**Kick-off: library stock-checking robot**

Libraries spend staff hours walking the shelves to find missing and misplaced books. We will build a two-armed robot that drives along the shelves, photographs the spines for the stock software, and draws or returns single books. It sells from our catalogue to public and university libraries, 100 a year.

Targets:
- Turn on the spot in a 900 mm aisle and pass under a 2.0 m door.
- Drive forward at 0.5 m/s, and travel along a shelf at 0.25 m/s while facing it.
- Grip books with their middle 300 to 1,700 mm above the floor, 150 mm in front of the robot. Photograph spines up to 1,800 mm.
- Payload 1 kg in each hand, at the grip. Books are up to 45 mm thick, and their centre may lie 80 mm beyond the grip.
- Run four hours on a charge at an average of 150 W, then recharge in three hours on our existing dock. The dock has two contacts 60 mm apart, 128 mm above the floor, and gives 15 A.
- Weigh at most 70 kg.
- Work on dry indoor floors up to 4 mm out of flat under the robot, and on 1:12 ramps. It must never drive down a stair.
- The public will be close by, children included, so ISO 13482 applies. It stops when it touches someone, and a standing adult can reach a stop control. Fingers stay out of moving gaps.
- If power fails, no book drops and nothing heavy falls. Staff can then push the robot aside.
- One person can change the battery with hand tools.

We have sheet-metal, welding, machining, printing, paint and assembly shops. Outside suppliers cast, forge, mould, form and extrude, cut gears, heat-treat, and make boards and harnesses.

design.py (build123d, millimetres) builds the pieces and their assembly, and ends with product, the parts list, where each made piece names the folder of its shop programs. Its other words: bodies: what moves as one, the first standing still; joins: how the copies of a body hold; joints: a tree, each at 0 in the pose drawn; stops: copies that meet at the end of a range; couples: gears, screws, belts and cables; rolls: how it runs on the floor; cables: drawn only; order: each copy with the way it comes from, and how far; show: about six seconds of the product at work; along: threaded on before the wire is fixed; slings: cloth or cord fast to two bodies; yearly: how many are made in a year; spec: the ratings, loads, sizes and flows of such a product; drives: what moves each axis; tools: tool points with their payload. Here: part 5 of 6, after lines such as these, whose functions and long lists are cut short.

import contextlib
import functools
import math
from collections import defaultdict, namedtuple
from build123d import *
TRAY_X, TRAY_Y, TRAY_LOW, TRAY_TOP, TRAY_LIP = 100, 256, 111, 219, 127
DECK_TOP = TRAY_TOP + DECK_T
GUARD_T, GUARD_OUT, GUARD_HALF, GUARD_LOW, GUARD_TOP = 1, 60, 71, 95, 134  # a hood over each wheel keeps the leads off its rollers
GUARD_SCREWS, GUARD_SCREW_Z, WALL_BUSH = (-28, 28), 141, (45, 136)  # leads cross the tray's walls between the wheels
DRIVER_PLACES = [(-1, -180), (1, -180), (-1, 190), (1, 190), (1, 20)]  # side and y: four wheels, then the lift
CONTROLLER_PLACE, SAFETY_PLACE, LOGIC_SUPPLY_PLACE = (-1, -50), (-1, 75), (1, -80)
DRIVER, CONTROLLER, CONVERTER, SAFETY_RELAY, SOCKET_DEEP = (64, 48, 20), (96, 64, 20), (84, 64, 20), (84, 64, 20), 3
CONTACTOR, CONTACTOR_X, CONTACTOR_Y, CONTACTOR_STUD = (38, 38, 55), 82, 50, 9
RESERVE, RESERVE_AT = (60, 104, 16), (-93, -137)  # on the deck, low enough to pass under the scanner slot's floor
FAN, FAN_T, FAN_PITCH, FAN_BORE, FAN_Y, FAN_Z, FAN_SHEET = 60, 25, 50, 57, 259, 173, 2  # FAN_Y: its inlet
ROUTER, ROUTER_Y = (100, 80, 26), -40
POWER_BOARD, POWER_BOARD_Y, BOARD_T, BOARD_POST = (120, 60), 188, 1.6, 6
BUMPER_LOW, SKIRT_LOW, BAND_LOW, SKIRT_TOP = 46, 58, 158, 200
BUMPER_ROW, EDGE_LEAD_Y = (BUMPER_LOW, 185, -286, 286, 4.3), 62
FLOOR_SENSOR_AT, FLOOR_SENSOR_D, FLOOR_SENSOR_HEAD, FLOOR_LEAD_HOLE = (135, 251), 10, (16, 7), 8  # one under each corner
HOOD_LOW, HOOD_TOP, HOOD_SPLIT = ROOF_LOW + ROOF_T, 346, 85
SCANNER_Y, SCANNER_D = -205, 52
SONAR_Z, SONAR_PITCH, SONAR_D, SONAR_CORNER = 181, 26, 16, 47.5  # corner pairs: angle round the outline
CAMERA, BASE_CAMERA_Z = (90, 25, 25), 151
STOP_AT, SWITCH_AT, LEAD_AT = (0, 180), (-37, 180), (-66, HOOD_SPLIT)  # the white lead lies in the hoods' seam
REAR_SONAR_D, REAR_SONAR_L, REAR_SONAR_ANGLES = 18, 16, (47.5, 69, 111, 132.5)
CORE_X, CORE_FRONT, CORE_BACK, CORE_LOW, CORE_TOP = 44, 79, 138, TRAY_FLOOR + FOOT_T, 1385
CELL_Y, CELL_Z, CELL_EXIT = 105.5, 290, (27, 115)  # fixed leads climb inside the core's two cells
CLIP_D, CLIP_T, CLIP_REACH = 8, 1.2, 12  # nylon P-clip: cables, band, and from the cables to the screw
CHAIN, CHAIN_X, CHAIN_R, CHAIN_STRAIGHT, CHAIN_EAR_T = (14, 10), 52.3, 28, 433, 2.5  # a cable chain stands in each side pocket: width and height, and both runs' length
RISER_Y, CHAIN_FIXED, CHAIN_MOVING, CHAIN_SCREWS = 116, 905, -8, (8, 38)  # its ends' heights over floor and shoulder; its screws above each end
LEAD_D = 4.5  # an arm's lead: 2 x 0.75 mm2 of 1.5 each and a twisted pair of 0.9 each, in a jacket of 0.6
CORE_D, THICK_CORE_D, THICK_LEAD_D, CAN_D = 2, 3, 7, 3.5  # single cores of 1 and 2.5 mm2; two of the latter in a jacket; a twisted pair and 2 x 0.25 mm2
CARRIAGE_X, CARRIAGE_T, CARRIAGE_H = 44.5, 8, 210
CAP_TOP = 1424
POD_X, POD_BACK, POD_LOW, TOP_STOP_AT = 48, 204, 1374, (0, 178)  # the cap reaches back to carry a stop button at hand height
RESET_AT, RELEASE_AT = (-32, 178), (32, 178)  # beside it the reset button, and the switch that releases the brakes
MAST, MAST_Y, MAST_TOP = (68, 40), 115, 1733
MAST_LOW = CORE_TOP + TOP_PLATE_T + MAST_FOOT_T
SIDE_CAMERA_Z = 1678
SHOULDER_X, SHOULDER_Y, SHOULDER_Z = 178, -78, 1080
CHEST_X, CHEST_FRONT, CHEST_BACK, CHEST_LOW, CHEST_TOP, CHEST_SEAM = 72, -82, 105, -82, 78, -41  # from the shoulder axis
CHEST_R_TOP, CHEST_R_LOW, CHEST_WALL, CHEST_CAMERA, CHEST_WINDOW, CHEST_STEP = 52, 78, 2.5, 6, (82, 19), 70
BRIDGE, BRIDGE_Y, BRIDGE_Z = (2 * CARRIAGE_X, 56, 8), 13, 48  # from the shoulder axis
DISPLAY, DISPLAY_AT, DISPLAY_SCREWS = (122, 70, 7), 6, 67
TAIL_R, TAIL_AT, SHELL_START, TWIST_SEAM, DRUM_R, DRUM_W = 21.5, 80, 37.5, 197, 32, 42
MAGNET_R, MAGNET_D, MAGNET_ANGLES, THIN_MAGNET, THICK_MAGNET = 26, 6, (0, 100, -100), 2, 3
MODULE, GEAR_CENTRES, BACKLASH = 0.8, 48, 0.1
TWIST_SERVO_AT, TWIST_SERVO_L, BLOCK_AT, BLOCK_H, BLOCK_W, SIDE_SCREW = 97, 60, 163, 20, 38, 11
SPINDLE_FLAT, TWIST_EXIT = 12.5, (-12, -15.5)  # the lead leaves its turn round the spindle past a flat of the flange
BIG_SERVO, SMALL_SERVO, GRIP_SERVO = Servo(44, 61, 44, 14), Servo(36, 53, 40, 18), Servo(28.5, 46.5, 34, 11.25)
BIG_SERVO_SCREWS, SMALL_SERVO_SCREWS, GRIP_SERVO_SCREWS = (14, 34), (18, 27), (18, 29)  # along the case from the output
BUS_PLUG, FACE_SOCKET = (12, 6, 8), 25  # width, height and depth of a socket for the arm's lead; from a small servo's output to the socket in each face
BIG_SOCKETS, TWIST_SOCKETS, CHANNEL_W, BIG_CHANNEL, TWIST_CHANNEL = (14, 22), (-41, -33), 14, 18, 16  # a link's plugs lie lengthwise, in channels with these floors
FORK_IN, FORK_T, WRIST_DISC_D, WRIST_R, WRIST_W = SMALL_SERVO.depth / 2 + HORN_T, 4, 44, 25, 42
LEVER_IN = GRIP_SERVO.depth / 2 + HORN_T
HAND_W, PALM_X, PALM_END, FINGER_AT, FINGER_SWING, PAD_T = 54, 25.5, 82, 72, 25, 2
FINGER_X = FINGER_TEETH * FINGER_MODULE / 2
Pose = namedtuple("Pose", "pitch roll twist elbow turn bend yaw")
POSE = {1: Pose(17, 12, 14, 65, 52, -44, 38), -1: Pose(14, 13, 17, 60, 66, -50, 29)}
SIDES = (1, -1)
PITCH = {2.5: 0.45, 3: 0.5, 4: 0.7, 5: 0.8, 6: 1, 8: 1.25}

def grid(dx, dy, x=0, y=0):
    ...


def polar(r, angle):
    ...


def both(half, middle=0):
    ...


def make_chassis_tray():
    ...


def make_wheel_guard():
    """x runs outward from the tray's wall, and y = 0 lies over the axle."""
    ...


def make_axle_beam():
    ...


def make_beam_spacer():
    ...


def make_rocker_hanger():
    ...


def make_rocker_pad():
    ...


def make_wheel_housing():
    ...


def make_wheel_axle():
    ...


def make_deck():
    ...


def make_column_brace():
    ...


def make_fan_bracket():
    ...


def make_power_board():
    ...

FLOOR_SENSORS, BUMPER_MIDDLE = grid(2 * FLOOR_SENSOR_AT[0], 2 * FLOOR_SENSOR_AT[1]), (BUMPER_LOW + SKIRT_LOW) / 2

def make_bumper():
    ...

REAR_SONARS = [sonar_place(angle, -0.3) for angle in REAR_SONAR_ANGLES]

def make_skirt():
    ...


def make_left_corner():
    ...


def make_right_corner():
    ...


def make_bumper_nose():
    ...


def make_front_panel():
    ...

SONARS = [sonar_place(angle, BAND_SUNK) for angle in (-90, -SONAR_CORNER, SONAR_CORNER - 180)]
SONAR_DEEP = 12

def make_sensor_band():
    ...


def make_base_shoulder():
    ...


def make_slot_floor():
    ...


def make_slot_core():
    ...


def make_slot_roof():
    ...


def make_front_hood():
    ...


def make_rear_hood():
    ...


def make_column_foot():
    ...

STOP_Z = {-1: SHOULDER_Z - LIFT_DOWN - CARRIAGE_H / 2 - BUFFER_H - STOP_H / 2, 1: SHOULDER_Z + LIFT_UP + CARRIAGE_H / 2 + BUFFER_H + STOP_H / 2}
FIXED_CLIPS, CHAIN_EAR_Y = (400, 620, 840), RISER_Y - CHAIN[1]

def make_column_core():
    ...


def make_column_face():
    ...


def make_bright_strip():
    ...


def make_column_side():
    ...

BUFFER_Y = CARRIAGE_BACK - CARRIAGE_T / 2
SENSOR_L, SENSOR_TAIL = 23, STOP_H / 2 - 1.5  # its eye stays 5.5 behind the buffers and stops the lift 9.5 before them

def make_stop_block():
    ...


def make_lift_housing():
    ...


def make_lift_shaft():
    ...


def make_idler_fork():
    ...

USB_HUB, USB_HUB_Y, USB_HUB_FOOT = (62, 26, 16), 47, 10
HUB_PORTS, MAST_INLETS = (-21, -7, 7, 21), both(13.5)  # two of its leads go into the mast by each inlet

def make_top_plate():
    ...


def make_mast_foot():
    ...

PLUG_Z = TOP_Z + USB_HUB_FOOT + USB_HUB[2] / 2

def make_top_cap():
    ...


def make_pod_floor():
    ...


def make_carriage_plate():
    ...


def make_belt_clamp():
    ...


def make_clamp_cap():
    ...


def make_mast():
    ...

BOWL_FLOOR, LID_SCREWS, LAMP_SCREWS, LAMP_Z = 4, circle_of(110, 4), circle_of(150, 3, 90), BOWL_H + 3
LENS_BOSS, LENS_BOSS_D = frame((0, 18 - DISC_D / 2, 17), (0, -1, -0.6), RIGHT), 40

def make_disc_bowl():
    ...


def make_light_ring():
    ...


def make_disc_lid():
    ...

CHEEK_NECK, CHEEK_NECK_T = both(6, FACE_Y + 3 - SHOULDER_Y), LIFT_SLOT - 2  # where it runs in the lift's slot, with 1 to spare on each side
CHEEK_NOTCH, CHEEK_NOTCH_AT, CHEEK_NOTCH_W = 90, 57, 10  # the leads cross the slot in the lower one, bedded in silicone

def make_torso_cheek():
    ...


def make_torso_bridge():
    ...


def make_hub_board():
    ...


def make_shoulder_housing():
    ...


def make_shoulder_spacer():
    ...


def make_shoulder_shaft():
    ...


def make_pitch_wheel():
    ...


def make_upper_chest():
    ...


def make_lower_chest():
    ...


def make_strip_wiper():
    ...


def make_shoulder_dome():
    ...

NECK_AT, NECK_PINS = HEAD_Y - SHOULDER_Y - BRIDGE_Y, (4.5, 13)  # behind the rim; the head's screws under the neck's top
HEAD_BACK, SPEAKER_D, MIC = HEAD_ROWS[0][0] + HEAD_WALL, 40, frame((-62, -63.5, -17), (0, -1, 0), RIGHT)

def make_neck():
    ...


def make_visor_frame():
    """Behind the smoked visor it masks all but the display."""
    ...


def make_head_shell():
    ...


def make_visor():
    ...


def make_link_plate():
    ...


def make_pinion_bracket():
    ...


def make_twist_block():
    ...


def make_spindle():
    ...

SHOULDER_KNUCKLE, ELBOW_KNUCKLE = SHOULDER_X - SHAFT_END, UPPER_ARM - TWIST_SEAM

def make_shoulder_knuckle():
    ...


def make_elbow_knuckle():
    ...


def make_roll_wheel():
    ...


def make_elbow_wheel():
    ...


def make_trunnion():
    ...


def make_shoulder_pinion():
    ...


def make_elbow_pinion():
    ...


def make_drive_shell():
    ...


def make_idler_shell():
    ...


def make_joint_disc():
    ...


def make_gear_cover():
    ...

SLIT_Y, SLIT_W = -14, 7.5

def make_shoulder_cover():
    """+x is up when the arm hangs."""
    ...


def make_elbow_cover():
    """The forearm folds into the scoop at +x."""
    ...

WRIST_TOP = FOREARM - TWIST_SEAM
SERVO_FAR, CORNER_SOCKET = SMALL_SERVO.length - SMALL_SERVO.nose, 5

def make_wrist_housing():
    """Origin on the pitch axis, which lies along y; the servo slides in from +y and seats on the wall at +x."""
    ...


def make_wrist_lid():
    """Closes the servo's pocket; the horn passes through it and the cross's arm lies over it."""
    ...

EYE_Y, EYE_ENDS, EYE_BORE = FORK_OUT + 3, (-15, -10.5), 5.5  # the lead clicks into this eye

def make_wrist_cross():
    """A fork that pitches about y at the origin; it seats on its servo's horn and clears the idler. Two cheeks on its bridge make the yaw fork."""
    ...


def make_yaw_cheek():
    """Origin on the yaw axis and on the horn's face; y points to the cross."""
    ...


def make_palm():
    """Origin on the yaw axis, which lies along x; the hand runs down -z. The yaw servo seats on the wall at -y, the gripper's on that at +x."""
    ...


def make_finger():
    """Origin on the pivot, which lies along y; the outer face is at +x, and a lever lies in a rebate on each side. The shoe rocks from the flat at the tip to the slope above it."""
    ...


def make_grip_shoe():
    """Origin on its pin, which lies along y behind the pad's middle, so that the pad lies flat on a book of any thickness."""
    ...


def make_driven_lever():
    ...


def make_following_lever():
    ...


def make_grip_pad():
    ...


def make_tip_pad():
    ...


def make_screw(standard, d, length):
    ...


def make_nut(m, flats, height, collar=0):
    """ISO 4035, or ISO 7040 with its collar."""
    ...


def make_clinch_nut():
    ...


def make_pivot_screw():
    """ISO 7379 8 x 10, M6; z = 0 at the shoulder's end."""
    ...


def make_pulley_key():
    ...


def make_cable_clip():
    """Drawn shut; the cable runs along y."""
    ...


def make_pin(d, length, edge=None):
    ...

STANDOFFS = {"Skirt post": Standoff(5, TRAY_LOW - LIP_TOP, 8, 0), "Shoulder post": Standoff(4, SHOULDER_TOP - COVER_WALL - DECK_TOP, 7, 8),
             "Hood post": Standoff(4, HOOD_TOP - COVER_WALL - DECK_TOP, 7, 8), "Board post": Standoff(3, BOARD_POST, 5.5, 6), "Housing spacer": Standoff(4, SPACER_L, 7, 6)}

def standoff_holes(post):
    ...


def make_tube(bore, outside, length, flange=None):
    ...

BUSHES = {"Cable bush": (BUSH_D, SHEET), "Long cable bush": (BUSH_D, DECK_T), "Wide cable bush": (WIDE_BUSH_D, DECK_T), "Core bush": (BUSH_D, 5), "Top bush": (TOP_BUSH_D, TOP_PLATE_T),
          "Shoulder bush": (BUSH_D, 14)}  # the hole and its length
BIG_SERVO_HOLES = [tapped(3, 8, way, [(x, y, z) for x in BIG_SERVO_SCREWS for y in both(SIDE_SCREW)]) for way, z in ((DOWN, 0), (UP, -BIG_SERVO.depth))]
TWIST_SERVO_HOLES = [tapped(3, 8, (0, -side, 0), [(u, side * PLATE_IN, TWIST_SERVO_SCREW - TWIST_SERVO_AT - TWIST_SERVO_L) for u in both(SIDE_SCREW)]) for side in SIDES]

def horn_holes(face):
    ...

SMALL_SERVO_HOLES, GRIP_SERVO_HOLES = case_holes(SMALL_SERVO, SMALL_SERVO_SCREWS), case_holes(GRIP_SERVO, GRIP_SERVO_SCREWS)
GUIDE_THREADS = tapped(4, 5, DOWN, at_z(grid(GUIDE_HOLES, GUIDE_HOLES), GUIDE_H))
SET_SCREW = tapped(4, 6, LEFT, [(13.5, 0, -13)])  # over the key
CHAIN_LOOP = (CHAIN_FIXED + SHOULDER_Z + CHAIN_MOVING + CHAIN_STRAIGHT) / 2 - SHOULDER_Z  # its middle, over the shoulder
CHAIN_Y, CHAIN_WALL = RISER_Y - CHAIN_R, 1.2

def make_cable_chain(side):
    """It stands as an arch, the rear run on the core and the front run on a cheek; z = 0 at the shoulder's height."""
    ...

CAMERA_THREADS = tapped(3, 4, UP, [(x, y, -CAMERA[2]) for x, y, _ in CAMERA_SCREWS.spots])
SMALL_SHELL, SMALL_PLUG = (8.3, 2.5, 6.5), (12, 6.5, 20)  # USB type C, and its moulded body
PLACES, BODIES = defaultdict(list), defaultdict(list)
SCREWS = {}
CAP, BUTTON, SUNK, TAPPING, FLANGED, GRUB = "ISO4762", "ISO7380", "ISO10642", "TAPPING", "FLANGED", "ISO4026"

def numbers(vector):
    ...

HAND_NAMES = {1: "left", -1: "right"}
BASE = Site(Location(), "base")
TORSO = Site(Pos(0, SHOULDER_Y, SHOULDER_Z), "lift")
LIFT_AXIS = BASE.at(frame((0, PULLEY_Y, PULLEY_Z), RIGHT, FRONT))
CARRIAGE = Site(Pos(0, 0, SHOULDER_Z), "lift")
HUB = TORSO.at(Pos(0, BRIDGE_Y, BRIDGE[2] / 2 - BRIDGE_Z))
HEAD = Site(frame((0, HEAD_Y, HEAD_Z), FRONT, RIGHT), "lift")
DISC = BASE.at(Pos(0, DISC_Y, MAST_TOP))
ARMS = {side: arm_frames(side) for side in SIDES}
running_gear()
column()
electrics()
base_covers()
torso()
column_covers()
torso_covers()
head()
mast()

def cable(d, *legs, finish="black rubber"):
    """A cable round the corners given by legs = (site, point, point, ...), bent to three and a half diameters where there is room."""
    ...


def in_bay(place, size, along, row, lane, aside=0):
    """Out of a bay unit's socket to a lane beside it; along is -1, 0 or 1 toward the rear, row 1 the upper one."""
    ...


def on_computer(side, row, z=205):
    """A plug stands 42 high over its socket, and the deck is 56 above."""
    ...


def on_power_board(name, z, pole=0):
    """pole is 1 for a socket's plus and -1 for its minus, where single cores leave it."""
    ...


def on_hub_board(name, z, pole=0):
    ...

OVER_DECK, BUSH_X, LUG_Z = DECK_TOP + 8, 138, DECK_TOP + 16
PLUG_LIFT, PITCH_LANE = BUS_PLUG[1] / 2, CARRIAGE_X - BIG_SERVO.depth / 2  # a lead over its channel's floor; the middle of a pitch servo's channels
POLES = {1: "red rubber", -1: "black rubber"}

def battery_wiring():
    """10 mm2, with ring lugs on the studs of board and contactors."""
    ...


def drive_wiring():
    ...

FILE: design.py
def release_wiring():
    """From the switch on the column's cap down the core to the power board, and on to the lift's driver, where it joins the CAN leads."""
    cable(3, (BASE, (*RELEASE_AT, CAP_TOP - 28), (*RELEASE_AT, CAP_TOP - 43), (22, 150, CAP_TOP - 43), (4, 153, PLUG_Z), (4, 118, PLUG_Z), *up_cell(1, 3)[:0:-1], (56, 108.5, 262), (76, 112, 262), (70, 146, 266), (20, 162, 268),
              *on_power_board("release", 268)[::-1]))
    cable(3, (BASE, *on_power_board("brakes", 258), (88, 150, 258), (88, 140, OVER_DECK + 4), (116, 116, OVER_DECK + 4), (116, 70, OVER_DECK + 4), (BUSH_X - 3, 40, OVER_DECK - 1),
              *in_bay(DRIVER_PLACES[4], DRIVER, 1, 1, BUSH_X - 3)[::-1]))
    # The reserve battery's lead dips through the deck's opening and comes up through the wide bush
    cable(3, (BASE, (-70, RESERVE_AT[1] + RESERVE[1] / 2, 230), (-70, -60, 230), (-78, -20, 206), (-80, 150, 206), (-72, 162, 206), (-72, 162, 242), *on_power_board("reserve", 242)[::-1]))


def stop_wiring():
    coil_x, coil_z = CONTACTOR_X - CONTACTOR[1] / 2 + SOCKET_DEEP, DECK_TOP + 12
    cable(3, (BASE, *on_power_board("switch", 256), (*SWITCH_AT, 300), (*SWITCH_AT, HOOD_TOP - 28)))
    cable(3, (BASE, *on_power_board("safety", 252), (-50, 140, 252), (-70, 128, OVER_DECK + 2), (-BUSH_X, 109, OVER_DECK), *in_bay(SAFETY_PLACE, SAFETY_RELAY, 1, 1, BUSH_X, 4)[::-1]))
    cable(3, (BASE, (-10, STOP_AT[1] - 14, HOOD_TOP - 40), (-97, 140, HOOD_TOP - 50), (-97, 140, OVER_DECK), (-BUSH_X - 2, 115, OVER_DECK), (-BUSH_X - 2, 115, 190),
              *in_bay(SAFETY_PLACE, SAFETY_RELAY, 1, -1, BUSH_X + 2)[::-1]))
    cable(3, (BASE, (coil_x, CONTACTOR_Y - 4, coil_z), (-coil_x, CONTACTOR_Y - 4, coil_z)))
    cable(3, (BASE, (-coil_x, CONTACTOR_Y + 3, coil_z), (-52, CONTACTOR_Y + 3, coil_z), (-52, 74, coil_z), (-84, 73, coil_z - 3), (-104, 72, OVER_DECK), (-BUSH_X, 70, OVER_DECK), *in_bay(SAFETY_PLACE, SAFETY_RELAY, 0, 1, BUSH_X, -5)[::-1]))
    cable(3, (BASE, (-BUMPER_ROW[1], EDGE_LEAD_Y, BUMPER_MIDDLE), (-150, EDGE_LEAD_Y, BUMPER_MIDDLE), (-140, 68, 120), *in_bay(SAFETY_PLACE, SAFETY_RELAY, 0, -1, BUSH_X, -4)[::-1]))
    cable(3, (BASE, *in_bay(SAFETY_PLACE, SAFETY_RELAY, -1, -1, 129), *in_bay(CONTROLLER_PLACE, CONTROLLER, 1, -1, 129, 4)[::-1]))
    cable(3, (BASE, (*RESET_AT, CAP_TOP - 28), (*RESET_AT, CAP_TOP - 41), (-10, RESET_AT[1], CAP_TOP - 41)))
    cable(3, (BASE, *in_bay(SAFETY_PLACE, SAFETY_RELAY, -1, 1, BUSH_X), (-BUSH_X, 45, OVER_DECK), (-108, 62, OVER_DECK + 4), (-92, 92, OVER_DECK + 8), *up_cell(-1, 3), (-5, 118, PLUG_Z), (-5, 142, PLUG_Z),
              (-5, 150, PLUG_Z - 8), (-5, TOP_STOP_AT[1] - 19, PLUG_Z - 12)))


def up_cell(side, aside):
    """From under the hood into a cell of the core, and up it into the mast's foot."""
    (x, y), hole = CELL_EXIT, CELL_Y + aside
    return [(side * 56, hole - 2, 254), (side * 56, hole, CELL_Z), (side * x, hole, CELL_Z), (side * x, y + aside, 400), (side * x, y + aside, PLUG_Z + 1.7 * min(aside, 0))]


def logic_wiring():
    cable(LEAD_D, (BASE, *on_power_board("logic", 270), (92, 132, 270), (92, 132, OVER_DECK - 1), (110, 105, OVER_DECK - 1), (110, -30, OVER_DECK - 1), (BUSH_X, -50, OVER_DECK),
              *in_bay(LOGIC_SUPPLY_PLACE, CONVERTER, 1, 1, BUSH_X)[::-1]))
    y, z = WALL_BUSH[0] + 3, WALL_BUSH[1] + 1
    cable(LEAD_D, (BASE, *in_bay(LOGIC_SUPPLY_PLACE, CONVERTER, 1, -1, 139), (139, -15, z + 3), (139, y, z), (86, y, z), (86, 160, z), (86, 160, 198), *on_computer(1, 0, 198)[::-1]))
    cable(3, (BASE, *in_bay(CONTROLLER_PLACE, CONTROLLER, 0, -1, 139, 3), (-139, -20, z + 3), (-139, y, z), (-80, y, z), (-80, 178, z), (-80, 178, 200), *on_computer(-1, 2)[::-1]))
    cable(3, (BASE, (-CAMERA[0] / 2, -269, BASE_CAMERA_Z), (-70, -262, BASE_CAMERA_Z), (-90, -248, 170), (-92, -248, 205), (-92, 205, 205), *on_computer(-1, 3)[::-1]))
    cable(3, (BASE, *on_computer(1, 1), (68, 182, 205), (92, 182, 205), (93, 150, 130), (93, 85, 130), (91, 64, 148), (70, 37, 148), (0, 37, 142), (0, 37, 72), (-38, -8, 72), (-38, -8, TRAY_LOW - ROUTER[2] + SOCKET_DEEP)))
    cable(3, (BASE, (0, SCANNER_Y + 28, 230), (0, -125, 230), (0, -100, 212), (-88, -60, 212), (-88, 128, 212), (-34, 168, 212), *on_computer(1, 2, 212)[::-1]))
    cable(2, (BASE, *on_computer(1, 3, 190), (45, FAN_Y + 12, 190), (FAN / 2, FAN_Y + 12, FAN_Z)))
    middle, left, right = (BASE.at(place * Pos(0, 0, -SONAR_DEEP - BOARD_T)) for place in SONARS)
    cable(3, (left, (-12, 0, 0), (-12, 0, -11)), (BASE, (108, -263, SONAR_Z), (70, -265, SONAR_Z)), (middle, (12, 0, -11), (12, 0, 0)))
    cable(3, (middle, (-12, 0, 0), (-12, 0, -11)), (BASE, (-108, -263, SONAR_Z)), (right, (12, 0, -11), (12, 0, 0)))
    cable(3, (right, (-12, 0, 0), (-12, 0, -14)), (BASE, (-146, -170, 200), *in_bay(CONTROLLER_PLACE, CONTROLLER, -1, 1, 146, -3)[::-1]))
    rear = [BASE.at(place * Pos(0, 0, -REAR_SONAR_L)) for place in REAR_SONARS]
    for k, (one, other) in enumerate(zip(rear, rear[1:])):
        between = [(45, 263, 210), (-45, 263, 210)] if k == 1 else [((1 - k) * 105, 261, SONAR_Z)]
        cable(2, (one, (4, 0, 0), (4, 0, -9)), (BASE, *between), (other, (-4, 0, -9), (-4, 0, 0)))
    cable(2, (rear[-1], (4, 0, 0), (4, 0, -12)), (BASE, (-166, 190, 196), *in_bay(CONTROLLER_PLACE, CONTROLLER, -1, 1, 166, 4)[::-1]))
    (x, y), top, over = FLOOR_SENSOR_AT, SKIRT_LOW - 0.5, GUARD_TOP + 5
    for end, socket in ((-1, -1), (1, 0)):  # the floor sensors of each end are one chain
        cable(2, (BASE, (x, end * y, top), (x, end * y, 74), (100, end * (y + 5), 74), (-100, end * (y + 5), 74), (1.5 - x, end * y, 74), (1.5 - x, end * y, top)))
        cable(2, (BASE, (-1.5 - x, end * y, top), (-1.5 - x, end * y, over), (-166, end * 205, over), (-166, end * 120, over), *in_bay(CONTROLLER_PLACE, CONTROLLER, socket, -1, 166, 4 * -end)[::-1]))

def travelling(side, lane):
    """Up the core in its clips, through the cable chain, and forward through the cheek's notch; lane is 0 to 3, for the four single cores of a side."""
    step, (i, j) = (lane - 1.5) * (CORE_D + 0.3), grid(CORE_D + 0.4, CORE_D + 0.4)[3 - lane]
    clipped, x, neck = side * (CORE_X + CLIP_T + CLIP_D / 2 + i), side * (CHAIN_X + step), side * (CARRIAGE_X + CHEEK_NECK_T / 2 + 0.1)
    y, z = CHAIN_Y - CHAIN_R, -CHEEK_NOTCH_AT - step
    arch = [(x, CHAIN_Y + u, CHAIN_LOOP + v) for u, v in (polar(CHAIN_R / math.cos(math.pi / 16), 11.25 + 22.5 * k) for k in range(8))]
    return [(BASE, (clipped + side * (4 + i), RISER_Y + 2 * j, 270), (clipped, RISER_Y + j, 330), (clipped, RISER_Y + j, FIXED_CLIPS[-1] + 10), (x, RISER_Y, CHAIN_FIXED - 10)), (CARRIAGE.on("base"), *arch[:4]),
            (CARRIAGE, *arch[4:], (x, y, -12), (x, y + 3 + step, -26), (neck, y + 3 + step, -42), (neck, y + 3 + step, z), (neck, SHOULDER_Y + CHEEK_NOTCH + 9, z)), (TORSO, (side * 32, CHEEK_NOTCH + 9, z))]


def arm_supply(side):
    """The plus core goes to the shoulder by way of a contact of the safety relay."""
    name, k = f"{HAND_NAMES[side]} arm", side > 0
    socket = [(side * PITCH_LANE + u, y, -BIG_CHANNEL - PLUG_LIFT) for u in (side * 1.3, -side * 1.3) for y in (CHEEK_NOTCH + 9, GEAR_CENTRES + BIG_SOCKETS[1])]

    def on_relay(row, aside):
        (x, y, z), (lane, _, _) = in_bay(SAFETY_PLACE, SAFETY_RELAY, 0, 1, BUSH_X - 1.3 * row, aside)
        return [(x, y, z + 1.3 * row), (lane, y, z + 1.3 * row), (lane, y, OVER_DECK - 1.3 * row), (-108, y + 3, OVER_DECK - 1.3 * row)]

    cable(CORE_D, (BASE, *on_power_board(name, 262 + 3 * k, 1), (-88 + 3 * k, 150, 262 + 3 * k), (-98 + 3 * k, 100, 250), (-98 + 3 * k, 90, OVER_DECK + 1.3), *on_relay(-1, 2.5 - 2.5 * k)[::-1]), finish=POLES[1])
    across = [(-60, 78, OVER_DECK - 1.3), (-45, 72, OVER_DECK - 1.3), (66, 72, OVER_DECK - 1.3), (66, 113, OVER_DECK), (65, 114, 247), (54, 114, 254)] if k else [(-80, 86, OVER_DECK), (-56, 110, 242)]
    cable(CORE_D, (BASE, *on_relay(1, 2.5 - 2.5 * k), *across), *travelling(side, 0), (TORSO, (side * (PITCH_LANE + 1.3), CHEEK_NOTCH + 9, -45), *socket[:2]), finish=POLES[1])
    behind = [(-10, 190, 296), (30, 160, 296), (52, 148, 275), (52, 135, 256)] if k else [(-40, 172, 256), (-50, 146, 256), (-52, 130, 256)]
    cable(CORE_D, (BASE, *on_power_board(name, behind[0][2], -1), *behind), *travelling(side, 1), (TORSO, (side * (PITCH_LANE - 1.3), CHEEK_NOTCH + 9, -47), *socket[2:]), finish=POLES[-1])


def column_wiring():
    for side in SIDES:
        arm_supply(side)
    for (pole, finish), lane, aside in zip(POLES.items(), (2, 3), (-5.5, -3)):
        cable(CORE_D, (BASE, *in_bay(LOGIC_SUPPLY_PLACE, CONVERTER, -1, 1, BUSH_X, aside), (BUSH_X, aside - 110, OVER_DECK), (28 - 1.3 * pole, aside - 97, 235), (28 - 1.3 * pole, -8, 235), (36 - 1.3 * pole, 40, 248),
                       (50 - 1.3 * pole, 84, 248 + pole)), *travelling(1, lane),
              (TORSO, (10, 80, -57 + 1.3 * pole), (2.5 * pole - 12, 50, -52), (2.5 * pole - 12, 45, -20), *on_hub_board("supply", -20, pole)[::-1]), finish=finish)
    cable(CORE_D, (BASE, *on_computer(-1, 0, 200), (-74, 154, 213), (-74, 154, 252), (-58, 128, 254)), *travelling(-1, 2), (TORSO, (-10, 90, -64), (12, 52, -60), (12, 45, -20), *on_hub_board("data", -20)[::-1]))
    cable(3, (BASE, *in_bay(CONTROLLER_PLACE, CONTROLLER, 1, 1, BUSH_X), (-BUSH_X, -14, OVER_DECK), (-30, 10, OVER_DECK), (0, BUFFER_Y, 260), (0, BUFFER_Y, STOP_Z[-1] - SENSOR_TAIL)))
    cable(3, (BASE, *in_bay(CONTROLLER_PLACE, CONTROLLER, 0, 1, BUSH_X), (-BUSH_X, -50, OVER_DECK), (-54, -40, OVER_DECK + 5), (-54, -5, 236), (-54, 30, 246), (-56, 75, 246), *up_cell(-1, -3), (-13.5, 104, PLUG_Z - 5),
              (-13.5, 88, PLUG_Z - 5), (0, 70, MAST_LOW + 2.5), (0, BUFFER_Y, MAST_LOW + 2.5), (0, BUFFER_Y, STOP_Z[1] + SENSOR_TAIL)))
    cable(3.5, (BASE, (-68, USB_HUB_Y, PLUG_Z - 14), (-68, USB_HUB_Y, 1360), (-82, 90, 1290), (-82, LEAD_AT[1], 1000), (*LEAD_AT, 420), (*LEAD_AT, 262), (-82, 140, 250), (-82, 163, 250), (-82, 163, 205),
                *on_computer(-1, 1)[::-1]), finish="white rubber")
    end, wall = USB_HUB_Y + USB_HUB[1] / 2 + SMALL_PLUG[2], MAST_Y - MAST[1] / 2
    port = [[(x, end, PLUG_Z), (x, end + 3, PLUG_Z), (lane, wall, PLUG_Z)] for x, lane in zip(HUB_PORTS, [inlet + u for inlet in MAST_INLETS for u in both(4.5)])]
    cable(3, (BASE, *in_bay(LOGIC_SUPPLY_PLACE, CONVERTER, -1, 1, BUSH_X, 1), (BUSH_X, -109, OVER_DECK), (36, -94, 235), (36, -8, 235), (42, 40, 254), (56, 78, 254), *up_cell(1, -3)[:-1],
              (CELL_EXIT[0], CELL_EXIT[1] - 3, PLUG_Z), *port[3][::-1]))
    cable(3, (BASE, *port[0], (-18, 108, PLUG_Z), (-12, 108, 1500), (-12, MAST_Y, SIDE_CAMERA_Z), (-MAST[0] / 2, MAST_Y, SIDE_CAMERA_Z)))
    cable(3, (BASE, *port[1], (-9, 108, PLUG_Z), (-2, 108, 1500), (-2, MAST_Y, MAST_TOP + 38)), (DISC, (10, -30, 40)), (DISC.at(LENS_BOSS), (0, 0, -24), (0, 0, -6)))
    cable(3, (BASE, *port[2], (9, 108, PLUG_Z), (6, MAST_Y, MAST_TOP + 30)), (DISC, (75, 10, 30), (75, 10, LAMP_Z)))


def torso_wiring():
    cable(3, (TORSO, *on_hub_board("camera", -14), (0, -38, CHEST_CAMERA), (36, -38, CHEST_CAMERA), (36, CHEST_FRONT + 5.5 + CAMERA[2], CHEST_CAMERA)))
    cable(4, (TORSO, *on_hub_board("head", -10), (0, BRIDGE_Y, 25)), (HEAD, (0, -15, NECK_AT), (0, -15, DISPLAY_AT)))
    for x, colour in ((-1, "red"), (1, "black")):
        cable(1.2, (HEAD, (20 + 3 * x, 10, DISPLAY_AT), (20 + 3 * x, 10, -20), (3 * x, 0, -50), (3 * x, 0, HEAD_BACK + 10)), finish=f"{colour} plastic")
        cable(1.2, (HEAD, (x - 40, 3 * x - 25, DISPLAY_AT), (x - 40, 3 * x - 25, x - 17)), (HEAD.at(MIC), (0, x, x - 24), (0, x, -7.7)), finish=f"{colour} plastic")


TWIST_LOOP, TWIST_RUNS, TWIST_ROOM = 132, 30, 25.2  # a loose turn round the spindle, which winds closer or wider as the joint turns; its runs in and out, and how wide the shells let it lie
ELBOW_BOW = (-20, 9, 29)  # the lead bows sideways behind the elbow's knuckle, and draws straight as the arm folds
WRIST_LOOP = 56  # from the hand's middle; so far out, the loop has slack for the whole of both wrist axes


def link_wiring(link, spindle, side):
    """From the hinge's servo, along the link's other side, to the twist servo. Gives the way into the first, and the way on from the second to the spindle's flat."""
    near, far, lane, z = BIG_CHANNEL + PLUG_LIFT, TWIST_CHANNEL + PLUG_LIFT, 22.5, 9.3 - TWIST_SEAM
    first, second = (-GEAR_CENTRES - socket for socket in BIG_SOCKETS)
    upper, lower = (-TWIST_SERVO_AT - TWIST_SERVO_L - socket for socket in TWIST_SOCKETS)
    cable(LEAD_D, (link, (-side * near, 0, second), (-side * near, 0, second - 14), (-side * lane, 3, (second + upper) / 2), (-side * far, 0, upper + 14), (-side * far, 0, upper)))
    way_out = (link.place.inverse() * spindle.place * Pos(*TWIST_EXIT)).position
    sweep = 270 + (270 - math.degrees(math.atan2(way_out.Y, way_out.X))) % 360
    r, count = min(TWIST_ROOM, (TWIST_LOOP - TWIST_RUNS) / math.radians(sweep - 120)), round((sweep - 90) / 48)
    turn = [(*polar(max(r, 18.5, 24.3 - 1.5 * k), 158 - (sweep - 90) * k / count), z) for k in range(count)]
    return ((link, (side * near, 0, first + 14), (side * near, 0, first)),
            [(link, (-far, 0, lower), (-far, 0, lower - 14), (-lane, -4, lower - 30), (-lane, -13, -166), (-lane, -13, z), *turn[:count // 2]), (link.on(spindle.body), *turn[count // 2:]),
             (spindle, (11, TWIST_EXIT[1], z + TWIST_SEAM), (TWIST_EXIT[0] - 0.7, TWIST_EXIT[1], z + TWIST_SEAM), (*TWIST_EXIT, -9))])


def arm_wiring(side):
    root, upper, elbow, forearm, housing, cross, hand = ARMS[side]
    x, y, z = side * PITCH_LANE, GEAR_CENTRES + BIG_SOCKETS[0], BIG_CHANNEL + PLUG_LIFT
    cable(3, (TORSO, *on_hub_board(f"{HAND_NAMES[side]} arm", -z), (x, 36, -z), (x, y, -z)))
    into_upper, from_upper = link_wiring(upper, elbow.at(Pos(0, 0, ELBOW_KNUCKLE)), side)
    into_forearm, from_forearm = link_wiring(forearm, housing.at(Pos(0, 0, WRIST_TOP) * Rot(0, 0, -90)), side)

    def drum(*angles):
        return [(u, SLIT_Y, v) for u, v in (polar(r, angle) for r, angle in angles)]

    cable(LEAD_D, (TORSO, (x, y, z), (x, 32, z), (x, 0, 0)), (root, (0, 0, 125), (8.5, 0, 75), (8.5, 0, 50), (13, -2, 34), *drum((24, 35), (23, -20), (23, -80))),
          (upper, (side * 23, side * SLIT_Y, -26)), into_upper)
    cable(LEAD_D, *from_upper, (elbow, (*TWIST_EXIT, 57), ELBOW_BOW, (-28, -4, -4), *drum((28, -125))), (forearm, (side * 23, -side * SLIT_Y, -26)), into_forearm)
    cable(LEAD_D, *from_forearm, (housing, (TWIST_EXIT[1], -TWIST_EXIT[0], SERVO_FAR - CORNER_SOCKET)))
    # From the pitch servo across its axis to the eye, then in a free loop across the yaw axis on the hand's inner face
    floor = SMALL_SERVO.depth / 2 - BUS_PLUG[2]
    cable(LEAD_D, (housing, (0, floor, FACE_SOCKET), (0, 42, FACE_SOCKET), (0, 38, 0)), (cross, (0, EYE_Y, EYE_ENDS[1]), (0, EYE_Y, -31), (side * WRIST_LOOP, EYE_Y, -31)),
          (hand, (side * WRIST_LOOP, 0, -FACE_SOCKET), (side * floor, 0, -FACE_SOCKET)), finish="white rubber")
    start, end = -SMALL_SERVO_SCREWS[0], FACE_SOCKET - FINGER_AT
    cable(LEAD_D, (hand, (0, BUS_PLUG[2] - SMALL_SERVO.w / 2, start), (0, -52, start), (FINGER_X, -52, end), (FINGER_X, BUS_PLUG[2] - GRIP_SERVO.depth / 2, end)))


battery_wiring()
drive_wiring()
release_wiring()
stop_wiring()
logic_wiring()
column_wiring()
torso_wiring()
for arm_side in SIDES:
    arm_wiring(arm_side)

# ================================================================ list of pieces
STEEL, ALLOY, SHEET_ALLOY, HARD_ALLOY, EXTRUSION = "mild steel S235", "aluminium 6061-T6", "aluminium 5052-H32", "aluminium 7075-T6", "aluminium 6063-T6"
MADE = {  # material and finish
    (STEEL, "zinc steel"): ["Chassis tray", "Axle beam", "Rocker hanger", "Column brace", "Fan bracket"],
    (SHEET_ALLOY, "aluminium"): ["Beam spacer", "Deck", "Wheel guard"],
    (ALLOY, "aluminium"): ["Wheel housing", "Column foot", "Stop block", "Lift housing", "Idler fork", "Top plate", "Mast foot", "Carriage plate", "Belt clamp", "Clamp cap", "Torso cheek", "Torso bridge",
                           "Shoulder housing", "Shoulder shaft", "Shoulder spacer", "Link plate", "Pinion bracket", "Twist block", "Shoulder knuckle", "Elbow knuckle", "Trunnion"],
    (ALLOY, "black paint"): ["Neck"],
    (HARD_ALLOY, "anodised aluminium"): ["Driven lever", "Following lever"],
    ("steel C45", "steel"): ["Wheel axle", "Lift shaft", "Spindle"],
    ("case-hardening steel 16MnCr5", "steel"): ["Pitch wheel", "Roll wheel", "Elbow wheel", "Shoulder pinion", "Elbow pinion"],
    (EXTRUSION, "aluminium"): ["Column core"],
    (EXTRUSION, "white paint"): ["Column face"],
    (EXTRUSION, "#33363b paint"): ["Column side"],
    (EXTRUSION, "black paint"): ["Mast"],
    ("stainless steel 304", "polished stainless steel"): ["Bright strip"],
    ("ABS", "white plastic"): ["Skirt", "Base shoulder", "Front hood", "Rear hood", "Drive shell", "Idler shell", "Joint disc", "Gear cover"],
    ("ABS", "#8c8d92 paint"): ["Shoulder dome"],
    ("ABS", "black plastic"): ["Slot floor", "Slot roof", "Disc lid", "Visor frame", "Pod floor"],
    ("acetal (POM)", "black plastic"): ["Slot core"],
    ("ABS", "#2c2d30 plastic"): ["Bumper"],
    ("PC", "black clear plastic"): ["Visor"],
    ("PA12", "white paint"): ["Left corner", "Right corner", "Front panel", "Upper chest", "Lower chest", "Head shell", "Shoulder cover", "Elbow cover", "Wrist housing", "Wrist lid", "Wrist cross",
                              "Yaw cheek", "Palm", "Finger", "Grip shoe"],
    ("PA12", "black paint"): ["Sensor band", "Disc bowl"],
    ("PA12", "#2c2d30 paint"): ["Bumper nose"],
    ("PA12", "#7d848f paint"): ["Top cap", "Strip wiper"],
    ("resin", "white plastic"): ["Light ring"],
    ("rubber", "black rubber"): ["Rocker pad", "Grip pad", "Tip pad"],
    ("FR4", "green"): ["Power board", "Hub board"],
}


def thread(d, start, end, male=False, pitch=None):
    return {"male": male, "d": d, "pitch": pitch or PITCH[d], "from": numbers(start), "to": numbers(end)}


def threads(*groups):
    return [thread(holes.d, spot, Vector(spot) + Vector(holes.along) * holes.depth, pitch=holes.pitch) for holes in groups for spot in holes.spots]


def bought(name, material, finish, grams, tapped_holes=None, **more):
    return {"bought": name, "material": material, "finish": finish, "grams": grams, **({"threads": tapped_holes} if tapped_holes else {}), **more}


def pair(name, part, sold_as, grams, holes=(None, None)):
    """A motor or servo: its case and its output."""
    return {name: bought(sold_as, "aluminium", "black paint", grams[0], holes[0]), part: bought(sold_as, "steel", "steel", grams[1], holes[1])}


def standoff(post, metal, grams):
    stud = [thread(post.m, (0, 0, 0), (0, 0, -post.stud), True)] if post.stud else []
    return bought(f"hexagon standoff M{post.m} x {post.length:g}, {'male' if post.stud else 'female'}-female", metal, "nickel", grams, threads(*standoff_holes(post)) + stud)


def rings(name, sold_as, grams):
    return {f"{name} {ring} ring": bought(sold_as, "bearing steel", "ground steel", round(grams * share)) for ring, share in (("outer", 0.6), ("inner", 0.4))}


STOP_BUTTON = "emergency stop switch for a 22 mm hole, latching mushroom, 2 NC contacts 10 A"
SMALL_BUTTONS = {"Power button": "latching power switch for a 16 mm hole, 24 V 3 A", "Reset button": "push button for a 16 mm hole, 1 NO contact, 24 V 3 A",
                 "Release switch": "selector switch for a 16 mm hole, springs back to the middle from both sides, 2 NO contacts, 24 V 3 A"}
AXIAL_FAN, SCREEN = "ball bearing case fan, 60 square, 25 deep, 12 V 2 W, 35 m3/h, with speed signal", "display module 5 inch, USB 5 V 2 W"
SCREW_FINISH = {(BUTTON, 4, 12): "black steel", (TAPPING, 2.9, 13): "black steel", (SUNK, 3, 5): "white paint"}
RAIL, DEPTH_CAMERA = "profile rail and carriage 15, standard, 898 long, 11.4 kN", "stereo depth camera 90 x 25 x 25, USB 5 V 2 W"
BOUGHT = {
    **{name: {"bought": f"{standard} {'M' * (standard != TAPPING)}{d}x{length}", "finish": SCREW_FINISH.get((standard, d, length), "zinc steel")} for name, (standard, d, length) in SCREWS.items()},
    "Flange screw M5x12": bought("flange button screw M5 x 12, flange 15, with locking patch", "steel", "zinc steel", 4, [thread(5, (0, 0, 0), (0, 0, -12), True)]),
    "Clinch nut": {"bought": "CLINCH M5"}, "Pivot nut": {"bought": "ISO7040 M6"}, "Sensor nut": {"bought": "ISO4035 M8x1"},
    "Pivot screw": bought("shoulder screw 8 x 10, M6, ISO 7379, 12.9", "alloy steel 12.9", "blackened steel", 11.1, [thread(6, (0, 0, -2.6), (0, 0, -11), True)]),
    "Pulley key": bought("parallel key DIN6885 A 4 x 4 x 20, steel C45", "steel C45", "steel", 2.4),
    "Bearing spacer": bought("bearing spacer ring, bore 15, outside 19, 8 long", "steel", "steel", 6.5),
    "Spindle spacer": bought("bearing spacer ring, bore 20, outside 23, 9 long", "steel", "steel", 7),
    "Cable clip": bought("nylon P-clip 8 mm, 10 wide, M4, black", "PA6", "black plastic", 0.8, flexible=True),
    **{f"{hand} cable chain": bought(f"cable chain 14 x 10, radius 28, 520 long, opens along its length, with {hand.lower()}-hand end brackets", "PA6", "black plastic", 45, flexible=True) for hand in ("Left", "Right")},
    "Thin magnet": {"bought": f"MAGNET {MAGNET_D}x{THIN_MAGNET}"}, "Thick magnet": {"bought": f"MAGNET {MAGNET_D}x{THICK_MAGNET}"},
    "Idler pin": {"bought": "ISO2338 8x32"}, "Flange dowel": {"bought": "ISO2338 4x10"}, "Finger pin": {"bought": "ISO2338 4x55"},
    "Housing dowel": {"bought": "ISO2338 6x24"}, "Bracket dowel": {"bought": "ISO2338 3x8"}, "Shoe pin": {"bought": "ISO2338 3x50"},
    "Rocker bush": bought("oil-soaked bronze collar bush, bore 8, outside 12, 8 long", "sintered bronze", "bronze", 5),
    **{name: bought(f"ribbed push-in cable bush, hole {hole}, bore {hole - 3}, {length} long", "PA6", "black plastic", round(hole * (length + 2) / 180, 1)) for name, (hole, length) in BUSHES.items()},
    **{name: standoff(STANDOFFS[name], "brass", grams) for name, grams in (("Skirt post", 19), ("Shoulder post", 5), ("Hood post", 42), ("Board post", 1.3))},
    "Housing spacer": standoff(STANDOFFS["Housing spacer"], "steel", 4),
    "Lift circlip": bought("shaft circlip DIN 471 12 x 1, groove 11.5 x 1.1", "spring steel", "blackened spring steel", 0.5, flexible=True),
    "Spindle circlip": bought("shaft circlip DIN 471 20 x 1.2, groove 19 x 1.3", "spring steel", "blackened spring steel", 1.3, flexible=True),
    **rings("Wheel bearing", "sealed ball bearing 6002-2RS, 15 x 32 x 9", 30), **rings("Lift bearing", "sealed ball bearing 6001-2RS, 12 x 28 x 8", 22),
    **rings("Shoulder bearing", "sealed thin section ball bearing 6808-2RS, 40 x 52 x 7", 32), **rings("Pinion bearing", "flanged sealed ball bearing F6801-2RS, 12 x 21 x 5, 1.9 kN", 7),
    **rings("Hinge bearing", "flanged sealed ball bearing F6805-2RS, 25 x 37 x 7", 24), **rings("Twist bearing", "flanged sealed ball bearing F6804-2RS, 20 x 32 x 7", 20),
    **{f"{hand} mecanum wheel": bought(f"mecanum wheel 127 x 50, {hand.lower()} hand, 12 rollers, hexagon bore 12, 25 kg", "aluminium and polyurethane", "black rubber", 750) for hand in ("Left", "Right")},
    **pair("Wheel motor", "Wheel motor shaft", "brushless gear motor 24 V 60 W, planetary 26:1, with encoder and spring brake", (720, 20)),
    **pair("Lift motor", "Lift motor shaft", "brushless gear motor 24 V 60 W, planetary 50:1, with encoder and spring brake", (850, 20)),
    **pair("Big servo", "Big servo shaft", "brushless bus servo 24 V, cycloidal gearhead 200:1, 4 N m continuous at 30 rpm and 0.9 A, 6.4 peak at 1.4 A, "
           "battery-less multi-turn absolute encoder, RS-485", (255, 15), (threads(*BIG_SERVO_HOLES), None)),
    **pair("Arm twist servo", "Arm twist servo shaft", "inline planetary brushless bus servo 24 V, 8 N m continuous at 10 rpm and 0.7 A, 12 peak at 1 A, absolute encoder, RS-485",
           (270, 15), (threads(*TWIST_SERVO_HOLES), None)),
    **pair("Forearm twist servo", "Forearm twist servo shaft", "inline planetary brushless bus servo 24 V, 3 N m continuous at 20 rpm and 0.5 A, 6 peak at 1 A, absolute encoder, RS-485",
           (160, 15), (threads(*TWIST_SERVO_HOLES), None)),
    **pair("Small servo", "Servo horns", "brushless bus servo 24 V, cycloidal gearhead 300:1, 2.5 N m continuous at 20 rpm and 0.45 A, 4.2 peak at 0.7 A, absolute encoder, RS-485",
           (155, 9), (threads(*SMALL_SERVO_HOLES), threads(*horn_holes(FORK_IN)))),
    **pair("Gripper servo", "Gripper servo horns", "brushless bus servo 24 V with self-locking worm, 1 N m continuous at 5 rpm and 0.15 A, 4 for a second at 0.4 A, absolute encoder, RS-485",
           (117, 8), (threads(*GRIP_SERVO_HOLES), threads(*horn_holes(LEVER_IN)))),
    "Lift rail": bought(RAIL, "bearing steel", "ground steel", 1300), "Guide block": bought(RAIL, "bearing steel", "ground steel", 180, threads(GUIDE_THREADS)),
    "Drive pulley": bought("timing pulley HTD 5M, 24 teeth, 15 mm belt, bore 12 with keyway", "aluminium", "aluminium", 58, threads(SET_SCREW)),
    "Idler pulley": bought("toothed idler pulley HTD 5M, 24 teeth, 15 mm belt, on two sealed bearings, bore 8", "aluminium", "aluminium", 65),
    "Lift belt": bought("timing belt HTD 5M, 15 wide, steel cords, open, 2440 long", "rubber", "black rubber", 150, flexible=True),
    "Buffer": bought("rubber buffer 10 x 10, one stud M4 x 10", "rubber", "black rubber", 3, [thread(4, (0, 0, 0), (0, 0, -10), True)]),
    "Limit sensor": bought("photoelectric switch M8 x 1, 23 long, range 15 mm, 12 V, NC", "brass", "nickel", 12, [thread(8, (0, 0, 0), (0, 0, SENSOR_L), True, 1)]),
    "Battery": bought("lithium iron phosphate battery 25.6 V 30 Ah with protection board, thermistor and 80 A fuse", "ABS", "#27364f plastic", 8500),
    "Battery plug": bought("keyed battery plug, two poles, 100 A, on its leads", "PA6", "yellow plastic", 25),
    "Reserve battery": bought("lithium iron phosphate battery 25.6 V 0.6 Ah, 1.5 A, 60 x 104 x 16, with protection board, on its lead", "ABS", "#27364f plastic", 170),
    "Contactor": bought("sealed DC contactor 100 A 48 V, coil 24 V, with mirror contact", "PA6", "black plastic", 130),
    "Motor driver": bought("brushless motor driver 24 V 10 A, CAN, encoder input, brake output with a release input through a diode; can be set to short the motor while it has no supply", "aluminium", "black paint", 110),
    "Motion controller": bought("motion controller 12 V 3 W, CAN, USB, digital inputs", "ABS", "grey plastic", 150),
    "Safety relay": bought("safety relay 24 V, two channels and a safety edge input, monitored reset, contactor feedback; three safety contacts 8 A that open at once, "
                           "two that close 0.2 s and open 1 s later", "PA6", "yellow plastic", 220),
    "Logic converter": bought("DC converter 24 V to 12 V 10 A, with two side outputs fused at 3 A", "aluminium", "aluminium", 280),
    "Fan frame": bought(AXIAL_FAN, "PBT-GF30", "black plastic", 38), "Fan rotor": bought(AXIAL_FAN, "PBT-GF30", "black plastic", 26),
    "Computer": bought("embedded computer 12 V 45 W in a finned case", "aluminium", "dark grey paint", 900), "Router": bought("wireless and mobile router 12 V 5 W", "ABS", "black plastic", 220),
    "Dock contacts": bought("charging contact block, two poles, 30 V 15 A", "PA6", "brass", 120),
    "Laser scanner": bought("laser range scanner 12 V 3 W, 270 degrees", "PC", "black plastic", 140), "Sonar": bought("ultrasonic range sensor 5 V, 40 kHz", "aluminium", "grey aluminium", 9),
    "Rear sonar": bought("ultrasonic range sensor with a bezel, for an 18 mm hole, 5 V, 40 kHz", "ABS", "white plastic", 6),
    "Safety edge": bought("pressure-sensitive safety edge 12 x 10, self-adhesive, 1670 long, 8k2 end resistor, 24 V, trips at 25 N within 2 mm", "rubber", "#2c2d30 rubber", 145),
    "Floor sensor": bought("time-of-flight range sensor with a slanted window, for a 10 mm hole, 5 V, range 300 mm", "ABS", "black plastic", 3),
    "Depth camera": bought(DEPTH_CAMERA, "aluminium", "aluminium", 68, threads(CAMERA_THREADS)), "Camera glass": bought(DEPTH_CAMERA, "glass", "black plastic", 4),
    "Shelf camera": bought("shelf camera 12 MP on its bracket, USB 5 V 2 W", "aluminium", "black plastic", 45), "Disc camera": bought("fisheye camera 20 x 30, USB 5 V 1 W", "aluminium", "black plastic", 18),
    "Lamp ring": bought("LED ring 170, 24 lamps, 5 V 3 W", "FR4", "white plastic", 28), "Display": bought(SCREEN, "glass", "black plastic", 108),
    "Lit pixels": bought(SCREEN, "glass", "#35b6f0 plastic", 1),
    "Speaker": bought("speaker 40 mm, 8 ohm 2 W", "steel", "black plastic", 18), "Microphone": bought("electret microphone 6 x 2.7", "aluminium", "black plastic", 0.3),
    "USB hub": bought("USB hub with its own supply, three ports, 12 V 10 W", "ABS", "black plastic", 40), "USB plug": bought("USB plug on its lead", "PVC", "white plastic", 6),
    "Mast plug": bought("USB type C plug on its lead, body 12 x 6.5 x 20", "PVC", "black plastic", 3),
    "Stop button": bought(STOP_BUTTON, "PA6", "yellow plastic", 14, [thread(22, (0, 0, -13), (0, 0, 0), True, 1.5)]), "Stop mushroom": bought(STOP_BUTTON, "PA6", "red plastic", 14),
    "Stop button nut": bought(STOP_BUTTON, "PA6", "grey plastic", 4, [thread(22, (0, 0, 0), (0, 0, 6), False, 1.5)]), "Stop contacts": bought(STOP_BUTTON, "PA6", "grey plastic", 28),
    **{name: bought(sold_as, "stainless steel 304", "stainless steel", 16, [thread(16, (0, 0, -15), (0, 0, 0), True, 1)]) for name, sold_as in SMALL_BUTTONS.items()},
    **{f"{name} nut": bought(sold_as, "brass", "nickel", 2.4, [thread(16, (0, 0, 0), (0, 0, 3), False, 1)]) for name, sold_as in SMALL_BUTTONS.items()},
}


def reach(side, **angles):
    """Joint values that bring an arm to these angles."""
    names = dict(zip(Pose._fields, ("shoulder pitch", "shoulder roll", "arm twist", "elbow", "forearm twist", "wrist pitch", "wrist yaw")))
    return {f"{HAND_NAMES[side]} {names[axis]}": angle - getattr(POSE[side], axis) for axis, angle in angles.items()}


def arms(**angles):
    return {**reach(1, **angles), **reach(-1, **angles)}


def grip(angle):
    """Both grippers, with their pads parallel."""
    return {f"{name} {joint}": angle for name in HAND_NAMES.values() for joint in ("gripper", "gripper shoe", "finger shoe")}


SHOW = [
    {"move": {"roll": 300, **arms(pitch=-10, roll=18, twist=0, elbow=85, turn=0, bend=0, yaw=0)}, "seconds": 1.3},
    {"move": {"lift": -380, **arms(pitch=-35, roll=8, elbow=50), **grip(FINGER_SWING)}, "seconds": 1.4},
    {"move": grip(4), "seconds": 0.4},
    {"move": {"lift": 140, **reach(1, pitch=-105, roll=25, twist=-15, elbow=25, turn=70, bend=-20), **reach(-1, pitch=-20, roll=50, twist=35, elbow=100, turn=-50, yaw=-30)}, "seconds": 1.8},
    {"move": {"roll": 0, "lift": 0, **grip(0), **reach(1, **POSE[1]._asdict()), **reach(-1, **POSE[-1]._asdict())}, "seconds": 1.5},
]


def copies(name, piece):
    return [place * piece for place in PLACES[name]]


if __name__ == "__main__":
    assembly = Compound(children=[
        *copies("Chassis tray", make_chassis_tray()),  # Chassis tray
        *copies("Axle beam", make_axle_beam()),  # Axle beam
        *copies("Rocker hanger", make_rocker_hanger()),  # Rocker hanger
        *copies("Column brace", make_column_brace()),  # Column brace
        *copies("Fan bracket", make_fan_bracket()),  # Fan bracket
        *copies("Beam spacer", make_beam_spacer()),  # Beam spacer
        *copies("Deck", make_deck()),  # Deck
        *copies("Wheel guard", make_wheel_guard()),  # Wheel guard
        *copies("Wheel housing", make_wheel_housing()),  # Wheel housing
        *copies("Column foot", make_column_foot()),  # Column foot
        *copies("Stop block", make_stop_block()),  # Stop block
        *copies("Lift housing", make_lift_housing()),  # Lift housing
        *copies("Idler fork", make_idler_fork()),  # Idler fork
        *copies("Top plate", make_top_plate()),  # Top plate
        *copies("Mast foot", make_mast_foot()),  # Mast foot
        *copies("Carriage plate", make_carriage_plate()),  # Carriage plate
        *copies("Belt clamp", make_belt_clamp()),  # Belt clamp
        *copies("Clamp cap", make_clamp_cap()),  # Clamp cap
        *copies("Torso cheek", make_torso_cheek()),  # Torso cheek
        *copies("Torso bridge", make_torso_bridge()),  # Torso bridge
        *copies("Shoulder housing", make_shoulder_housing()),  # Shoulder housing
        *copies("Shoulder shaft", make_shoulder_shaft()),  # Shoulder shaft
        *copies("Shoulder spacer", make_shoulder_spacer()),  # Shoulder spacer
        *copies("Link plate", make_link_plate()),  # Link plate
        *copies("Pinion bracket", make_pinion_bracket()),  # Pinion bracket
        *copies("Twist block", make_twist_block()),  # Twist block
        *copies("Shoulder knuckle", make_shoulder_knuckle()),  # Shoulder knuckle
        *copies("Elbow knuckle", make_elbow_knuckle()),  # Elbow knuckle
        *copies("Trunnion", make_trunnion()),  # Trunnion
        *copies("Neck", make_neck()),  # Neck
        *copies("Pitch wheel", make_pitch_wheel()),  # Pitch wheel
        *copies("Roll wheel", make_roll_wheel()),  # Roll wheel
        *copies("Elbow wheel", make_elbow_wheel()),  # Elbow wheel
        *copies("Driven lever", make_driven_lever()),  # Driven lever
        *copies("Following lever", make_following_lever()),  # Following lever
        *copies("Wheel axle", make_wheel_axle()),  # Wheel axle
        *copies("Lift shaft", make_lift_shaft()),  # Lift shaft
        *copies("Spindle", make_spindle()),  # Spindle
        *copies("Shoulder pinion", make_shoulder_pinion()),  # Shoulder pinion
        *copies("Elbow pinion", make_elbow_pinion()),  # Elbow pinion
        *copies("Column core", make_column_core()),  # Column core
        *copies("Column face", make_column_face()),  # Column face
        *copies("Column side", make_column_side()),  # Column side
        *copies("Mast", make_mast()),  # Mast
        *copies("Bright strip", make_bright_strip()),  # Bright strip
        *copies("Skirt", make_skirt()),  # Skirt
        *copies("Base shoulder", make_base_shoulder()),  # Base shoulder
        *copies("Front hood", make_front_hood()),  # Front hood
        *copies("Rear hood", make_rear_hood()),  # Rear hood
        *copies("Drive shell", make_drive_shell()),  # Drive shell
        *copies("Idler shell", make_idler_shell()),  # Idler shell
        *copies("Joint disc", make_joint_disc()),  # Joint disc
        *copies("Gear cover", make_gear_cover()),  # Gear cover
        *copies("Shoulder dome", make_shoulder_dome()),  # Shoulder dome
        *copies("Slot floor", make_slot_floor()),  # Slot floor
        *copies("Slot roof", make_slot_roof()),  # Slot roof
        *copies("Disc lid", make_disc_lid()),  # Disc lid
        *copies("Visor frame", make_visor_frame()),  # Visor frame
        *copies("Pod floor", make_pod_floor()),  # Pod floor
        *copies("Slot core", make_slot_core()),  # Slot core
        *copies("Bumper", make_bumper()),  # Bumper
        *copies("Visor", make_visor()),  # Visor
        *copies("Left corner", make_left_corner()),  # Left corner
        *copies("Right corner", make_right_corner()),  # Right corner
        *copies("Front panel", make_front_panel()),  # Front panel
        *copies("Upper chest", make_upper_chest()),  # Upper chest
        *copies("Lower chest", make_lower_chest()),  # Lower chest
        *copies("Head shell", make_head_shell()),  # Head shell
        *copies("Shoulder cover", make_shoulder_cover()),  # Shoulder cover
        *copies("Elbow cover", make_elbow_cover()),  # Elbow cover
        *copies("Wrist housing", make_wrist_housing()),  # Wrist housing
        *copies("Wrist lid", make_wrist_lid()),  # Wrist lid
        *copies("Wrist cross", make_wrist_cross()),  # Wrist cross
        *copies("Yaw cheek", make_yaw_cheek()),  # Yaw cheek
        *copies("Palm", make_palm()),  # Palm
        *copies("Finger", make_finger()),  # Finger
        *copies("Grip shoe", make_grip_shoe()),  # Grip shoe
        *copies("Sensor band", make_sensor_band()),  # Sensor band
        *copies("Disc bowl", make_disc_bowl()),  # Disc bowl
        *copies("Bumper nose", make_bumper_nose()),  # Bumper nose
        *copies("Top cap", make_top_cap()),  # Top cap
        *copies("Strip wiper", make_strip_wiper()),  # Strip wiper
        *copies("Light ring", make_light_ring()),  # Light ring
        *copies("Rocker pad", make_rocker_pad()),  # Rocker pad
        *copies("Grip pad", make_grip_pad()),  # Grip pad
        *copies("Tip pad", make_tip_pad()),  # Tip pad
        *copies("Power board", make_power_board()),  # Power board
        *copies("Hub board", make_hub_board()),  # Hub board
        *copies("Cap screw M4x16", make_screw(*SCREWS["Cap screw M4x16"])),  # Cap screw M4x16
        *copies("Flange screw M5x12", make_screw(*SCREWS["Flange screw M5x12"])),  # Flange screw M5x12
        *copies("Button screw M4x16", make_screw(*SCREWS["Button screw M4x16"])),  # Button screw M4x16
        *copies("Button screw M4x8", make_screw(*SCREWS["Button screw M4x8"])),  # Button screw M4x8
        *copies("Countersunk screw M6x25", make_screw(*SCREWS["Countersunk screw M6x25"])),  # Countersunk screw M6x25
        *copies("Cap screw M4x35", make_screw(*SCREWS["Cap screw M4x35"])),  # Cap screw M4x35
        *copies("Set screw M4x6", make_screw(*SCREWS["Set screw M4x6"])),  # Set screw M4x6
        *copies("Cap screw M4x12", make_screw(*SCREWS["Cap screw M4x12"])),  # Cap screw M4x12
        *copies("Cap screw M3x12", make_screw(*SCREWS["Cap screw M3x12"])),  # Cap screw M3x12
        *copies("Cap screw M3x20", make_screw(*SCREWS["Cap screw M3x20"])),  # Cap screw M3x20

        *copies("Cap screw M5x45", make_screw(*SCREWS["Cap screw M5x45"])),  # Cap screw M5x45
        *copies("Countersunk screw M6x20", make_screw(*SCREWS["Countersunk screw M6x20"])),  # Countersunk screw M6x20
        *copies("Cap screw M6x30", make_screw(*SCREWS["Cap screw M6x30"])),  # Cap screw M6x30
        *copies("Countersunk screw M3x10", make_screw(*SCREWS["Countersunk screw M3x10"])),  # Countersunk screw M3x10
        *copies("Cap screw M8x12", make_screw(*SCREWS["Cap screw M8x12"])),  # Cap screw M8x12
        *copies("Cap screw M4x40", make_screw(*SCREWS["Cap screw M4x40"])),  # Cap screw M4x40
        *copies("Button screw M5x12", make_screw(*SCREWS["Button screw M5x12"])),  # Button screw M5x12
        *copies("Button screw M3x6", make_screw(*SCREWS["Button screw M3x6"])),  # Button screw M3x6
        *copies("Button screw M5x8", make_screw(*SCREWS["Button screw M5x8"])),  # Button screw M5x8
        *copies("Button screw M5x10", make_screw(*SCREWS["Button screw M5x10"])),  # Button screw M5x10
        *copies("Tapping screw 3.5x13", make_screw(*SCREWS["Tapping screw 3.5x13"])),  # Tapping screw 3.5x13
        *copies("Tapping screw 3.5x19", make_screw(*SCREWS["Tapping screw 3.5x19"])),  # Tapping screw 3.5x19
        *copies("Tapping screw 4.8x9.5", make_screw(*SCREWS["Tapping screw 4.8x9.5"])),  # Tapping screw 4.8x9.5
        *copies("Button screw M5x25", make_screw(*SCREWS["Button screw M5x25"])),  # Button screw M5x25
        *copies("Tapping screw 2.2x9.5", make_screw(*SCREWS["Tapping screw 2.2x9.5"])),  # Tapping screw 2.2x9.5
        *copies("Tapping screw 3.5x9.5", make_screw(*SCREWS["Tapping screw 3.5x9.5"])),  # Tapping screw 3.5x9.5
        *copies("Button screw M4x12", make_screw(*SCREWS["Button screw M4x12"])),  # Button screw M4x12
        *copies("Button screw M3x10", make_screw(*SCREWS["Button screw M3x10"])),  # Button screw M3x10
        *copies("Cap screw M3x8", make_screw(*SCREWS["Cap screw M3x8"])),  # Cap screw M3x8
        *copies("Button screw M3x8", make_screw(*SCREWS["Button screw M3x8"])),  # Button screw M3x8
        *copies("Cap screw M4x14", make_screw(*SCREWS["Cap screw M4x14"])),  # Cap screw M4x14
        *copies("Countersunk screw M3x8", make_screw(*SCREWS["Countersunk screw M3x8"])),  # Countersunk screw M3x8
        *copies("Cap screw M3x10", make_screw(*SCREWS["Cap screw M3x10"])),  # Cap screw M3x10
        *copies("Cap screw M2.5x8", make_screw(*SCREWS["Cap screw M2.5x8"])),  # Cap screw M2.5x8
        *copies("Countersunk screw M2.5x8", make_screw(*SCREWS["Countersunk screw M2.5x8"])),  # Countersunk screw M2.5x8
        *copies("Tapping screw 2.9x13", make_screw(*SCREWS["Tapping screw 2.9x13"])),  # Tapping screw 2.9x13
        *copies("Button screw M2.5x8", make_screw(*SCREWS["Button screw M2.5x8"])),  # Button screw M2.5x8
        *copies("Countersunk screw M3x5", make_screw(*SCREWS["Countersunk screw M3x5"])),  # Countersunk screw M3x5
        *copies("Cap screw M6x40", make_screw(*SCREWS["Cap screw M6x40"])),  # Cap screw M6x40
        *copies("Tapping screw 2.9x9.5", make_screw(*SCREWS["Tapping screw 2.9x9.5"])),  # Tapping screw 2.9x9.5
        *copies("Countersunk screw M4x16", make_screw(*SCREWS["Countersunk screw M4x16"])),  # Countersunk screw M4x16
        *copies("Cap screw M4x10", make_screw(*SCREWS["Cap screw M4x10"])),  # Cap screw M4x10
        *copies("Cap screw M4x8", make_screw(*SCREWS["Cap screw M4x8"])),  # Cap screw M4x8
        *copies("Button screw M2.5x5", make_screw(*SCREWS["Button screw M2.5x5"])),  # Button screw M2.5x5
        *copies("Clinch nut", make_clinch_nut()),  # Clinch nut
        *copies("Pivot nut", make_nut(6, 10, 5.2, 1.8)),  # Pivot nut
        *copies("Sensor nut", make_nut(8, 13, 4)),  # Sensor nut
        *copies("Pivot screw", make_pivot_screw()),  # Pivot screw
        *copies("Pulley key", make_pulley_key()),  # Pulley key
        *copies("Bearing spacer", make_tube(15.1, 19, 8)),  # Bearing spacer
        *copies("Spindle spacer", make_tube(20.1, 23, 9)),  # Spindle spacer
        *copies("Cable clip", make_cable_clip()),  # Cable clip
        *copies("Left cable chain", make_cable_chain(1)),  # Left cable chain
        *copies("Right cable chain", make_cable_chain(-1)),  # Right cable chain
        *copies("Thin magnet", make_pin(MAGNET_D, THIN_MAGNET, 0.15)),  # Thin magnet
        *copies("Thick magnet", make_pin(MAGNET_D, THICK_MAGNET, 0.15)),  # Thick magnet
